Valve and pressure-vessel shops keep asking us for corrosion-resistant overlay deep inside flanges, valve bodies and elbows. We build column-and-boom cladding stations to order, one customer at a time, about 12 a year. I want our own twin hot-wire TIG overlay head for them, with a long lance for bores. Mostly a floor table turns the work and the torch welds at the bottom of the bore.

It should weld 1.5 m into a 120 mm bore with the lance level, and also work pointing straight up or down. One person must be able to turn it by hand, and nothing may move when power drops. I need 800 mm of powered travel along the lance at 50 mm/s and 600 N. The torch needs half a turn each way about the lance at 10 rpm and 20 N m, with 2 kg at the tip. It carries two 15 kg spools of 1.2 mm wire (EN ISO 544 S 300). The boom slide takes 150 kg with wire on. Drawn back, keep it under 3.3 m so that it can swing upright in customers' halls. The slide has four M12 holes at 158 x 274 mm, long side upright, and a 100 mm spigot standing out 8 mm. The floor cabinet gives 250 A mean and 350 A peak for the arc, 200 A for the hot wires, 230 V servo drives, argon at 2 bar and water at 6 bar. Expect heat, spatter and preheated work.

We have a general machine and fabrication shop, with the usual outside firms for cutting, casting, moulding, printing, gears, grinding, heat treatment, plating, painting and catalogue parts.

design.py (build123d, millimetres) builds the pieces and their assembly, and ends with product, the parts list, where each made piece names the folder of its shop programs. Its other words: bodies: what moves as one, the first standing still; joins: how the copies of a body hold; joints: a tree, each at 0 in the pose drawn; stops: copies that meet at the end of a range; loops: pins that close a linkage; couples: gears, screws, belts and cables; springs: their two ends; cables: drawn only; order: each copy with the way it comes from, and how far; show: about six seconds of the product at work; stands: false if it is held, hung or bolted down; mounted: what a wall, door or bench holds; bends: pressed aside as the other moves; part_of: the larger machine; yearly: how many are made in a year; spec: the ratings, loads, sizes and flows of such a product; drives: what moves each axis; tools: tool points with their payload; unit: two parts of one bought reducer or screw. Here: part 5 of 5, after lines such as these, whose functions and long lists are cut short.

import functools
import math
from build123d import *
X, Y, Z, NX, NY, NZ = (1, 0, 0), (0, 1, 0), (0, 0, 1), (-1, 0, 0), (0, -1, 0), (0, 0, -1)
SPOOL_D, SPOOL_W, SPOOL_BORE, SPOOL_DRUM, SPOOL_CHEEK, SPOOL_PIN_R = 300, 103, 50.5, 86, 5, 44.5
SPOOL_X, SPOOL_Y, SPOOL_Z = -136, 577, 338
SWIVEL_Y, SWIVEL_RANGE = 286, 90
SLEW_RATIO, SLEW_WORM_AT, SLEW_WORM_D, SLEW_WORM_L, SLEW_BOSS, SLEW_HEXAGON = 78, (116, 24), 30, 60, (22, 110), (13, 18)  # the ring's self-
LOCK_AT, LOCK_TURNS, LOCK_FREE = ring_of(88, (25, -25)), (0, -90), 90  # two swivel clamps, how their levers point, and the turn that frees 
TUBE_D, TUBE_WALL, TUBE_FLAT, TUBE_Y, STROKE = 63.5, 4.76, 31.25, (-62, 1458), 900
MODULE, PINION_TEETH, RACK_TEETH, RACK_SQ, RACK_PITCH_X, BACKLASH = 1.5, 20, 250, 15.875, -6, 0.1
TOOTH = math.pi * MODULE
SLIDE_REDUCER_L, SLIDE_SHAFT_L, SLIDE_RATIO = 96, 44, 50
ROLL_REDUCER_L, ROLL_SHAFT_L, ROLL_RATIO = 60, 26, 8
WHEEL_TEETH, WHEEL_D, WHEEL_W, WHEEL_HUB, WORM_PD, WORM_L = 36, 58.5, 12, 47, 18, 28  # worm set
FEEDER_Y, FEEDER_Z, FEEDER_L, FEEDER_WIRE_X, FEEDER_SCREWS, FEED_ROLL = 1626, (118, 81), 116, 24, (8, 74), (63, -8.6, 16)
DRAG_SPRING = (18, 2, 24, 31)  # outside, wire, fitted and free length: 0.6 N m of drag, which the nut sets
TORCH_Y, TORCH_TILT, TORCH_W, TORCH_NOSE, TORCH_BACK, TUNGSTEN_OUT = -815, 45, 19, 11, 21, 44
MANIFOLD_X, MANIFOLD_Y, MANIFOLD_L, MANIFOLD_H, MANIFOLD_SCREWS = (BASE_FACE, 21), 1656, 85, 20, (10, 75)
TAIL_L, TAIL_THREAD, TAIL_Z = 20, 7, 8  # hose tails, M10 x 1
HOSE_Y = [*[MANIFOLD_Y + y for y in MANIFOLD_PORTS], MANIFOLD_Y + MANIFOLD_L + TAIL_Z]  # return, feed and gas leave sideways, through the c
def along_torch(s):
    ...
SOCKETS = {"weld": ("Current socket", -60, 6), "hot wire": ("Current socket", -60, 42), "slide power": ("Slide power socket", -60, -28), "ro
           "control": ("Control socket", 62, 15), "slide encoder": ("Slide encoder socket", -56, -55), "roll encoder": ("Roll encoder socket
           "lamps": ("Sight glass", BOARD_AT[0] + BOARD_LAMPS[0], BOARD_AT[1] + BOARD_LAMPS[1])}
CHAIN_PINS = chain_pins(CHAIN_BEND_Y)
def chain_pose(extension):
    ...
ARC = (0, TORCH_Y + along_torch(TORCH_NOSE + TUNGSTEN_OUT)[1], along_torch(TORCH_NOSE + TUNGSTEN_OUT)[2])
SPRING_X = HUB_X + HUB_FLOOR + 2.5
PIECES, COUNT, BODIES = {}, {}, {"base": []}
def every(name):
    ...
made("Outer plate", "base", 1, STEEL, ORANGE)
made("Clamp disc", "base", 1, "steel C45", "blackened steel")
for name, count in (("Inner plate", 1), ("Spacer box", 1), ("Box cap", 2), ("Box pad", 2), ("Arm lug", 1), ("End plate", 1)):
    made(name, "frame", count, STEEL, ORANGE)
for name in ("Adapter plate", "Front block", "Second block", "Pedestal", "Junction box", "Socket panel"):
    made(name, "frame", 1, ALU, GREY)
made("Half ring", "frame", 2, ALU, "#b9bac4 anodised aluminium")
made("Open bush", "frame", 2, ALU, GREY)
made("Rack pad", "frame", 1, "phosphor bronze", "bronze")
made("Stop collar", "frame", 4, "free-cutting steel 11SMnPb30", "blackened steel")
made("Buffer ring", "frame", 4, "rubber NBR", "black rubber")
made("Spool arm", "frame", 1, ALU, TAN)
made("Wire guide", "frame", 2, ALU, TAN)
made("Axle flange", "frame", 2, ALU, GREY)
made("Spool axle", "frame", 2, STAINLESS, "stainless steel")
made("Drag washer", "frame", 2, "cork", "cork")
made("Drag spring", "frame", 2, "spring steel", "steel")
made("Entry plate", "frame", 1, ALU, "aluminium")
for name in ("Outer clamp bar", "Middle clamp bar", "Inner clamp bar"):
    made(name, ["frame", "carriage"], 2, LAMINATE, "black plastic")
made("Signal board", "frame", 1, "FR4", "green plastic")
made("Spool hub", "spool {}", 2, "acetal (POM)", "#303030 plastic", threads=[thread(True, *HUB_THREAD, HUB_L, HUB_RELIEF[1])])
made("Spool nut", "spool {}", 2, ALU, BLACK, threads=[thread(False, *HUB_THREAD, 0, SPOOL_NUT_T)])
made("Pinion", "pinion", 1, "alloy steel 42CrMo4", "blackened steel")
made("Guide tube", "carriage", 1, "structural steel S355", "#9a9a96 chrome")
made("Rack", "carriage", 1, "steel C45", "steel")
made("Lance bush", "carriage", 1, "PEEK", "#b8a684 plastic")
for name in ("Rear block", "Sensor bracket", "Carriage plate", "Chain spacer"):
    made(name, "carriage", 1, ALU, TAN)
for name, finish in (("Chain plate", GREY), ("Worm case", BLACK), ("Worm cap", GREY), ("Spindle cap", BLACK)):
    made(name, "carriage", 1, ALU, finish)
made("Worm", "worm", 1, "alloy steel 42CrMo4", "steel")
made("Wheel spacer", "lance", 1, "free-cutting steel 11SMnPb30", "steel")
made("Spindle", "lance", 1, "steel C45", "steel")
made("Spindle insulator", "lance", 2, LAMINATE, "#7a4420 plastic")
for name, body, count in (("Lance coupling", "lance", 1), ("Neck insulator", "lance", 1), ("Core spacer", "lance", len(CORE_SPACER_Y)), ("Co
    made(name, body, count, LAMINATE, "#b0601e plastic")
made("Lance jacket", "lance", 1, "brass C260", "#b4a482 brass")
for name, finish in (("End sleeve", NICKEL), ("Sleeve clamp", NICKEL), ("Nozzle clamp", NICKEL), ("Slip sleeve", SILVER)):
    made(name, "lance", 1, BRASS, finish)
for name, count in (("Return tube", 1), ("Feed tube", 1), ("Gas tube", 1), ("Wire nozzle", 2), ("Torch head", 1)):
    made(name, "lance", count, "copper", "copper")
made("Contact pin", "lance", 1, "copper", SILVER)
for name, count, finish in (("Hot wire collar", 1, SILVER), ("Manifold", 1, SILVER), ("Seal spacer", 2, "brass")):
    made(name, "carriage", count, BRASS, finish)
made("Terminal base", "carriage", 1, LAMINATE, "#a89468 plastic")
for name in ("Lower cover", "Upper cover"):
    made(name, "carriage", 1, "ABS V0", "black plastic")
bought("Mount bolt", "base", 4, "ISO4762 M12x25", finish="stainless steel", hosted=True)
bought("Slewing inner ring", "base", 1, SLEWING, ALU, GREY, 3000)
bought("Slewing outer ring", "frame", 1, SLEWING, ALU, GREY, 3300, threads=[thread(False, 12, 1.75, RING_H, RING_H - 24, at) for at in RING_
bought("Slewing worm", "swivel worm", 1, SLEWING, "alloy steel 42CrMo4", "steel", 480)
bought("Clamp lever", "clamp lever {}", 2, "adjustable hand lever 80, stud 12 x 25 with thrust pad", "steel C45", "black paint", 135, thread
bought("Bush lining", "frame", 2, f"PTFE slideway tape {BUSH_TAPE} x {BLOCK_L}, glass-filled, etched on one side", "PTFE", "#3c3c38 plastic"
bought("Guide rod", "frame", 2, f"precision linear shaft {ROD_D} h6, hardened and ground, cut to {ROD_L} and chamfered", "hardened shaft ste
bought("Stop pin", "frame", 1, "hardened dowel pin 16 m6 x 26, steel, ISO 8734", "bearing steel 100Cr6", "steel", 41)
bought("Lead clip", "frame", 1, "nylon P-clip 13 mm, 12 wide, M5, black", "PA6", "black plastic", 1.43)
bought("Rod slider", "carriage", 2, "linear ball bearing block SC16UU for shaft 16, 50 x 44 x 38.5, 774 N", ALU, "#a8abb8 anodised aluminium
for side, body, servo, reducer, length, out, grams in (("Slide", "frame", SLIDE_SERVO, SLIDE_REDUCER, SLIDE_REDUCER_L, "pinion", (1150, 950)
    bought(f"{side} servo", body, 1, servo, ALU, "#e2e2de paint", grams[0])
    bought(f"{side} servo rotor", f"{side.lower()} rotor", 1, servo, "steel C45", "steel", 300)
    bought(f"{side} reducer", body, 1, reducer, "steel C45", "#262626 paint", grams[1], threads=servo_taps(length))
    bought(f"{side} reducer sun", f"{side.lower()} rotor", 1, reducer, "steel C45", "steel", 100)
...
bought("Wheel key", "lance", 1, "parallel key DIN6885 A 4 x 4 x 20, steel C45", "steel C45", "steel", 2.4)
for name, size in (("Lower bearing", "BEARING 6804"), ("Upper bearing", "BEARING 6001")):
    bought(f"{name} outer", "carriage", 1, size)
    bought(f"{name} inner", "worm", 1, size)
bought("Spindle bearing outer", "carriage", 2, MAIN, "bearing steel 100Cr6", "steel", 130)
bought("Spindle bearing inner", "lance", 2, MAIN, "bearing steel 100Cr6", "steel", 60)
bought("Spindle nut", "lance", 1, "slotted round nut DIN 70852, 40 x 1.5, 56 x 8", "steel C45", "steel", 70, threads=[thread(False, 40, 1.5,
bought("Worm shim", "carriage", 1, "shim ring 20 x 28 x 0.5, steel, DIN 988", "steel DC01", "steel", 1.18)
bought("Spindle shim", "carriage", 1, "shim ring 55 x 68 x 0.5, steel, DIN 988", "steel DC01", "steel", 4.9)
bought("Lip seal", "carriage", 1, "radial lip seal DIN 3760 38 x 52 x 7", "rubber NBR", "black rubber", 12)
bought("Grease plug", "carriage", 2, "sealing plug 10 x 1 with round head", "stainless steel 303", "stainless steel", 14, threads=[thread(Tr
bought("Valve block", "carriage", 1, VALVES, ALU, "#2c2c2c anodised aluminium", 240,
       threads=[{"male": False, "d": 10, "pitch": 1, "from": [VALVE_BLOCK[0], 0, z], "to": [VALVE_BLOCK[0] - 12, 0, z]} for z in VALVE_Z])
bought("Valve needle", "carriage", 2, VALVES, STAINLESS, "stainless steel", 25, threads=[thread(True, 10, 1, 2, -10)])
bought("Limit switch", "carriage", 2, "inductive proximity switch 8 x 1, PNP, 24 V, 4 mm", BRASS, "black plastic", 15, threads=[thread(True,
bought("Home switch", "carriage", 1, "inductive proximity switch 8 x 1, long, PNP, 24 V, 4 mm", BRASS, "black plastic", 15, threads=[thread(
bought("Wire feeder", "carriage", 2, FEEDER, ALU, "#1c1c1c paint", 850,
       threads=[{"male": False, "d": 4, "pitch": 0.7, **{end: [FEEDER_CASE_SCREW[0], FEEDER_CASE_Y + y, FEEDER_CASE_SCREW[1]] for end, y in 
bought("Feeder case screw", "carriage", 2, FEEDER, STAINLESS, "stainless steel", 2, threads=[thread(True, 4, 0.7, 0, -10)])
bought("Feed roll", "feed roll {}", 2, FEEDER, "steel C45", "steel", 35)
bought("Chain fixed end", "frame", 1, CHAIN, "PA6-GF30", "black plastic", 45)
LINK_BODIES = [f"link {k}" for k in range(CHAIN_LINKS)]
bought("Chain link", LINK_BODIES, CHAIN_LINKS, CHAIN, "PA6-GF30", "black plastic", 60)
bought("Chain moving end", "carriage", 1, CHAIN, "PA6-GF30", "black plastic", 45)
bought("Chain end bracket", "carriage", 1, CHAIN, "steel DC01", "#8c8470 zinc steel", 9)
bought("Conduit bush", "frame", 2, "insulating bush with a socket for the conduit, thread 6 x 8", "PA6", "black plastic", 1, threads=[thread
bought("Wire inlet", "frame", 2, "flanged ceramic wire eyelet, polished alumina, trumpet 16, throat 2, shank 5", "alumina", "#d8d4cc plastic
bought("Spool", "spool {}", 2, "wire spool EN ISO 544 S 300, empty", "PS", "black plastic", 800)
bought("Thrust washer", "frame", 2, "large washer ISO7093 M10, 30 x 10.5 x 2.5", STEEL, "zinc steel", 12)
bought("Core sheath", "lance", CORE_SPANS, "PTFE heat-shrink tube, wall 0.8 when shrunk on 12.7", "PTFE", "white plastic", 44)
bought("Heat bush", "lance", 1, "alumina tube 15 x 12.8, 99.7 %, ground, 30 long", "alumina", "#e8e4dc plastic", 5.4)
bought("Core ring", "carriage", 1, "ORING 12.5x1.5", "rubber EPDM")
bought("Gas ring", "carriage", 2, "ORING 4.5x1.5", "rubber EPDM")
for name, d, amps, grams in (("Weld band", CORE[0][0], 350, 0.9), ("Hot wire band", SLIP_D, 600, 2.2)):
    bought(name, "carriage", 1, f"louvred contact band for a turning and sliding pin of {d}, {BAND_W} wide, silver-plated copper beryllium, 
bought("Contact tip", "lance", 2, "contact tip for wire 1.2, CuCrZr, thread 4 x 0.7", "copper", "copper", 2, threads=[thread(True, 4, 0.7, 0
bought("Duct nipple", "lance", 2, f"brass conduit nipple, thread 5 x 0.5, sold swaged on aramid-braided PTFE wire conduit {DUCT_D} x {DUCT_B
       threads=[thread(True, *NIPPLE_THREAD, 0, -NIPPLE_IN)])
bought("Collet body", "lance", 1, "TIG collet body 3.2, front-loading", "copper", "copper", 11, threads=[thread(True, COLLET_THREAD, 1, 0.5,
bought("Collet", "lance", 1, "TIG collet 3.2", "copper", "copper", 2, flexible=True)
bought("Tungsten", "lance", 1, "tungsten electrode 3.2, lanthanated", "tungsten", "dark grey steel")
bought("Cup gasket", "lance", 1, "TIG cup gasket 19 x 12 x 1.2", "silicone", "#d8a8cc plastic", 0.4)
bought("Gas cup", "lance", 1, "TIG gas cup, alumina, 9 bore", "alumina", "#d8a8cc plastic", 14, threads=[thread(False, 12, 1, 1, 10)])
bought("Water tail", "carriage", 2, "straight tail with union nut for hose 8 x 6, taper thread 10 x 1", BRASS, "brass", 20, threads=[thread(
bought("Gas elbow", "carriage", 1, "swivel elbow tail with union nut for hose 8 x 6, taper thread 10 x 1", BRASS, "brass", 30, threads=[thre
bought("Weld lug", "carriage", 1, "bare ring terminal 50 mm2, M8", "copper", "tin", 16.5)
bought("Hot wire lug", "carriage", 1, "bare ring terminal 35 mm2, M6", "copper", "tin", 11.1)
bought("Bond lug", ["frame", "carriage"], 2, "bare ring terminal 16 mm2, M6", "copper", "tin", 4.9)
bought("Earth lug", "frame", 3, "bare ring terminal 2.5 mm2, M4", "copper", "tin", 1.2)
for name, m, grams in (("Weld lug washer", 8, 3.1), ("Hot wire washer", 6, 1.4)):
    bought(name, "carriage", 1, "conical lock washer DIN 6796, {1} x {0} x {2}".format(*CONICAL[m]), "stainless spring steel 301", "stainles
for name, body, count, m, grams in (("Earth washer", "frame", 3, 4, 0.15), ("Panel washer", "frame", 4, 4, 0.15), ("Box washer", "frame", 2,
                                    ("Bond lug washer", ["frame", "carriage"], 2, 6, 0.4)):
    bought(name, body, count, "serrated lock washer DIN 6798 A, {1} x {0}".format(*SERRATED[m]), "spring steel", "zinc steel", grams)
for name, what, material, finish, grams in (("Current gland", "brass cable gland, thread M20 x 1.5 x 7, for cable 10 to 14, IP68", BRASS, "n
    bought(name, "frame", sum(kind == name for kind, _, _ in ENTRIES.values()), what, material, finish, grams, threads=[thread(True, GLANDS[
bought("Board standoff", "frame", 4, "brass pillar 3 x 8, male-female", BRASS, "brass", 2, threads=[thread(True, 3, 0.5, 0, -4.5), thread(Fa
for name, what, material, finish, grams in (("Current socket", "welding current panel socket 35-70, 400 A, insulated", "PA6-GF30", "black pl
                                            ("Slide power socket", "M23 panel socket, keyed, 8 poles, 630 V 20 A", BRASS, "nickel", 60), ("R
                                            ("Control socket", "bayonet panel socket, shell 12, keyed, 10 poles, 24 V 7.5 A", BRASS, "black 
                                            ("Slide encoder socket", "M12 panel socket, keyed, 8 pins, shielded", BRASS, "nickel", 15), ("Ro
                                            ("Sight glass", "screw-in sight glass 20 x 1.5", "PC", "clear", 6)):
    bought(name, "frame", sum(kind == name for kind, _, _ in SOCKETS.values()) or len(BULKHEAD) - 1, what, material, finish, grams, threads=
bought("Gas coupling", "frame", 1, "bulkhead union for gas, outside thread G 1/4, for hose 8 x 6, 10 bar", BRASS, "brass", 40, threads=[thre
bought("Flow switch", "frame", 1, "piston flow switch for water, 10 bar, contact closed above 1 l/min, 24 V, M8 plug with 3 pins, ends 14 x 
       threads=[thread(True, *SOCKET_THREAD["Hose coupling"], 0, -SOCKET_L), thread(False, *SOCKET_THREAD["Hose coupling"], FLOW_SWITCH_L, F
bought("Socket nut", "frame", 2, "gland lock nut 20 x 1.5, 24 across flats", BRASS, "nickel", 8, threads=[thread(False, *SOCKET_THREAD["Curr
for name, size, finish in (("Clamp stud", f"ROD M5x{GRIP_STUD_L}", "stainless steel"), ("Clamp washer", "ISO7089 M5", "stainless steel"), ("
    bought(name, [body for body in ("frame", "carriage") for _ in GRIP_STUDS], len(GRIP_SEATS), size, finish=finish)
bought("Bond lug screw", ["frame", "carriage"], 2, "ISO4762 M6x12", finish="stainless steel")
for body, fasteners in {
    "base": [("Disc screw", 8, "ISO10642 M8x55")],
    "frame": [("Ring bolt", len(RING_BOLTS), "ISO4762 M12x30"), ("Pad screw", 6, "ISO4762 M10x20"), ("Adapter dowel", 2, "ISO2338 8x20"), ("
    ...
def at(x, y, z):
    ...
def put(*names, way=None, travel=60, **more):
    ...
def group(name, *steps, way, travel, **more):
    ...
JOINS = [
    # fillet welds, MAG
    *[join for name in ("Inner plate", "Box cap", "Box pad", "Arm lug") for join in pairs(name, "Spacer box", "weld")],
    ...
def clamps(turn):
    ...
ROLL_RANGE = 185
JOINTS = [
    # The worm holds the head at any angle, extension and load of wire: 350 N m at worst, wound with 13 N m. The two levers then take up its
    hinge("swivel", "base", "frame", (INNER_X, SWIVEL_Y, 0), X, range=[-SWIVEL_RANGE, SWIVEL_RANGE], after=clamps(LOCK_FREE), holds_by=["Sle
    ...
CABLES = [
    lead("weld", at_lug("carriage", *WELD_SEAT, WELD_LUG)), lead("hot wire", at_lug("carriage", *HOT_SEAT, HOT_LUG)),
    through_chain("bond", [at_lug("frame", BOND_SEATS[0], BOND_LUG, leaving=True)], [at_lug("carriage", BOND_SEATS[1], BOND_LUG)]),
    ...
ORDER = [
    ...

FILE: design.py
    *group("entry plate", put("Entry plate"), put("Current gland", "Lead gland", way=X), way=NX, travel=100), put("Entry screw", way=NX, travel=80),
    *[put(*every(name)[:2], way=NX, travel=80) for name in ("Earth lug", "Earth washer", "Earth screw")],
    put("Board standoff", way=NX, travel=80), put("Signal board", way=NX, travel=80), put("Board screw", way=NX, travel=80),
    # The sockets are fitted and wired on the loose panel; their leads are then drawn back through the glands, which are tightened from outside.
    *group("panel", put("Socket panel"), put(*dict.fromkeys(kind for kind, _, _ in SOCKETS.values()), way=NX), put("Socket nut", way=X),
           *[put(f"{name}-3", way=X) for name in ("Earth lug", "Earth washer", "Earth screw")], way=NX, travel=60), put("Panel washer", way=NX), put("Panel screw", way=NX),
    put("Flow switch", way=NX), put("Hose coupling", "Gas coupling", "Bond washer", way=NX), put("Bond screw", way=NX),
]


def work(extension, roll, wire, seconds):
    """The head at one moment of a weld: wire is the length fed so far."""
    feed, unwound = (round(math.degrees(2 * wire / d), 1) for d in (FEED_ROLL[2], SPOOL_DRUM))
    return {"move": {"extension": extension, "roll": roll, "feed 1": -feed, "feed 2": -feed, "spool 1": unwound, "spool 2": -unwound, **chain_pose(extension)}, "seconds": seconds, "steady": True}


def swivel_to(angle):
    """Unclamped, wound round by its worm and clamped again."""
    return [{"move": clamps(LOCK_FREE), "seconds": 0.1}, {"move": {"swivel": angle}, "seconds": 0.7}, {"move": clamps(0), "seconds": 0.1}]


SHOW = [*[work(e, 0, 0, 0.035) for e in range(25, STROKE + 1, 25)], *swivel_to(45), work(STROKE, -ROLL_RANGE, 0, 0.5),
        work(STROKE, ROLL_RANGE, 150, 1.1), work(STROKE - 5, ROLL_RANGE, 152, 0.1), work(STROKE - 5, -ROLL_RANGE, 300, 1.1), work(STROKE - 5, 0, 300, 0.4),
        *swivel_to(0), *[work(e, 0, 300, 0.03) for e in range(STROKE - 25, -1, -25)]]

product = {
    "name": "Twin hot-wire TIG overlay head with bore lance",
    "yearly": 12,
    "part_of": "column-and-boom weld cladding station",
    "stands": False,
    "mounted": ["Outer plate-1", *every("Mount bolt")],

    "pieces": PIECES,
    "bodies": BODIES,
    "joins": JOINS,
    "joints": JOINTS,
    "stops": [*[{"joint": "swivel", "at": s * SWIVEL_RANGE, "between": ["Stop pin-1", "Clamp disc-1"]} for s in (-1, 1)],
              {"joint": "extension", "at": 0, "between": ["Rod slider-1", "Buffer ring-3"]}, {"joint": "extension", "at": STROKE, "between": ["Rod slider-1", "Buffer ring-1"]}],
    "loops": [{"between": [LINK_BODIES[-1], "carriage"], "at": at(*CHAIN_PINS[-1], 0), "axis": Z}],
    "couples": [{"follows": "swivel worm", "drive": "swivel", "ratio": SLEW_RATIO, "between": ["Slewing worm-1", "Slewing outer ring-1"], "unit": True},
                {"follows": "pinion", "drive": "extension", "ratio": -360 / (PINION_TEETH * TOOTH), "between": ["Pinion-1", "Rack-1"]},
                {"follows": "slide rotor", "drive": "pinion", "ratio": SLIDE_RATIO, "between": ["Slide reducer sun-1", "Slide reducer shaft-1"], "unit": True},
                {"follows": "worm", "drive": "roll", "ratio": WHEEL_TEETH, "between": ["Worm-1", "Worm wheel-1"]},
                {"follows": "roll rotor", "drive": "worm", "ratio": ROLL_RATIO, "between": ["Roll reducer sun-1", "Roll reducer shaft-1"], "unit": True}],
    # The servos' ratings are the limits set in their drives, under what motor and gearing can give. The slide's holds when the carriage is lifted; otherwise its limit is 600.
    "drives": [{"joint": "extension", "by": ["Slide servo-1", "Slide servo rotor-1"], "rated": 894, "peak": 1500, "speed": 50, "brake": True},
               {"joint": "roll", "by": ["Roll servo-1", "Roll servo rotor-1"], "rated": 20, "peak": 30, "speed": 60},
               *[{"joint": f"feed {k}", "by": [f"Wire feeder-{k}", f"Feed roll-{k}"], "rated": 1.4, "peak": 2.4, "speed": 1820} for k in (1, 2)]],
    "tools": [{"on": "Tungsten-1", "at": at(*ARC), "payload_kg": 2}],
    "springs": [{"copy": f"Drag spring-{k}", "from": ["frame", at(SPRING_X, SPOOL_Y, s * SPOOL_Z)], "to": ["frame", at(SPRING_X + DRAG_SPRING[2], SPOOL_Y, s * SPOOL_Z)]} for k, s in ((1, 1), (2, -1))],
    "bends": [["Weld band-1", "Contact pin-1"], ["Hot wire band-1", "Slip sleeve-1"]],
    "cables": CABLES,
    "order": ORDER,
    "show": SHOW,
    "spec": {"grams": 90600, "volts": 230,
             "loads": [*[{"on": f"Spool-{k}", "newtons": 150, "way": NZ, "at": at(SPOOL_X + SPOOL_W / 2, SPOOL_Y, s * SPOOL_Z)} for k, s in ((1, 1), (2, -1))],  # 15 kg of wire each
                       {"joint": "extension", "newtons": 600}, {"joint": "roll", "newton_metres": 20}],
             "flows": [{"of": "argon", "bar": 2, "in": at(TAIL_L - 2, HOSE_Y[2], 0), "out": at(3, TORCH_Y + along_torch(TORCH_NOSE + 30)[1], along_torch(TORCH_NOSE + 30)[2])},
                       {"of": "water", "bar": 6, "in": at(MANIFOLD_X[1] + TAIL_L - 2, HOSE_Y[1], 0), "out": at(MANIFOLD_X[1] + TAIL_L - 2, HOSE_Y[0], 0)}]},
}
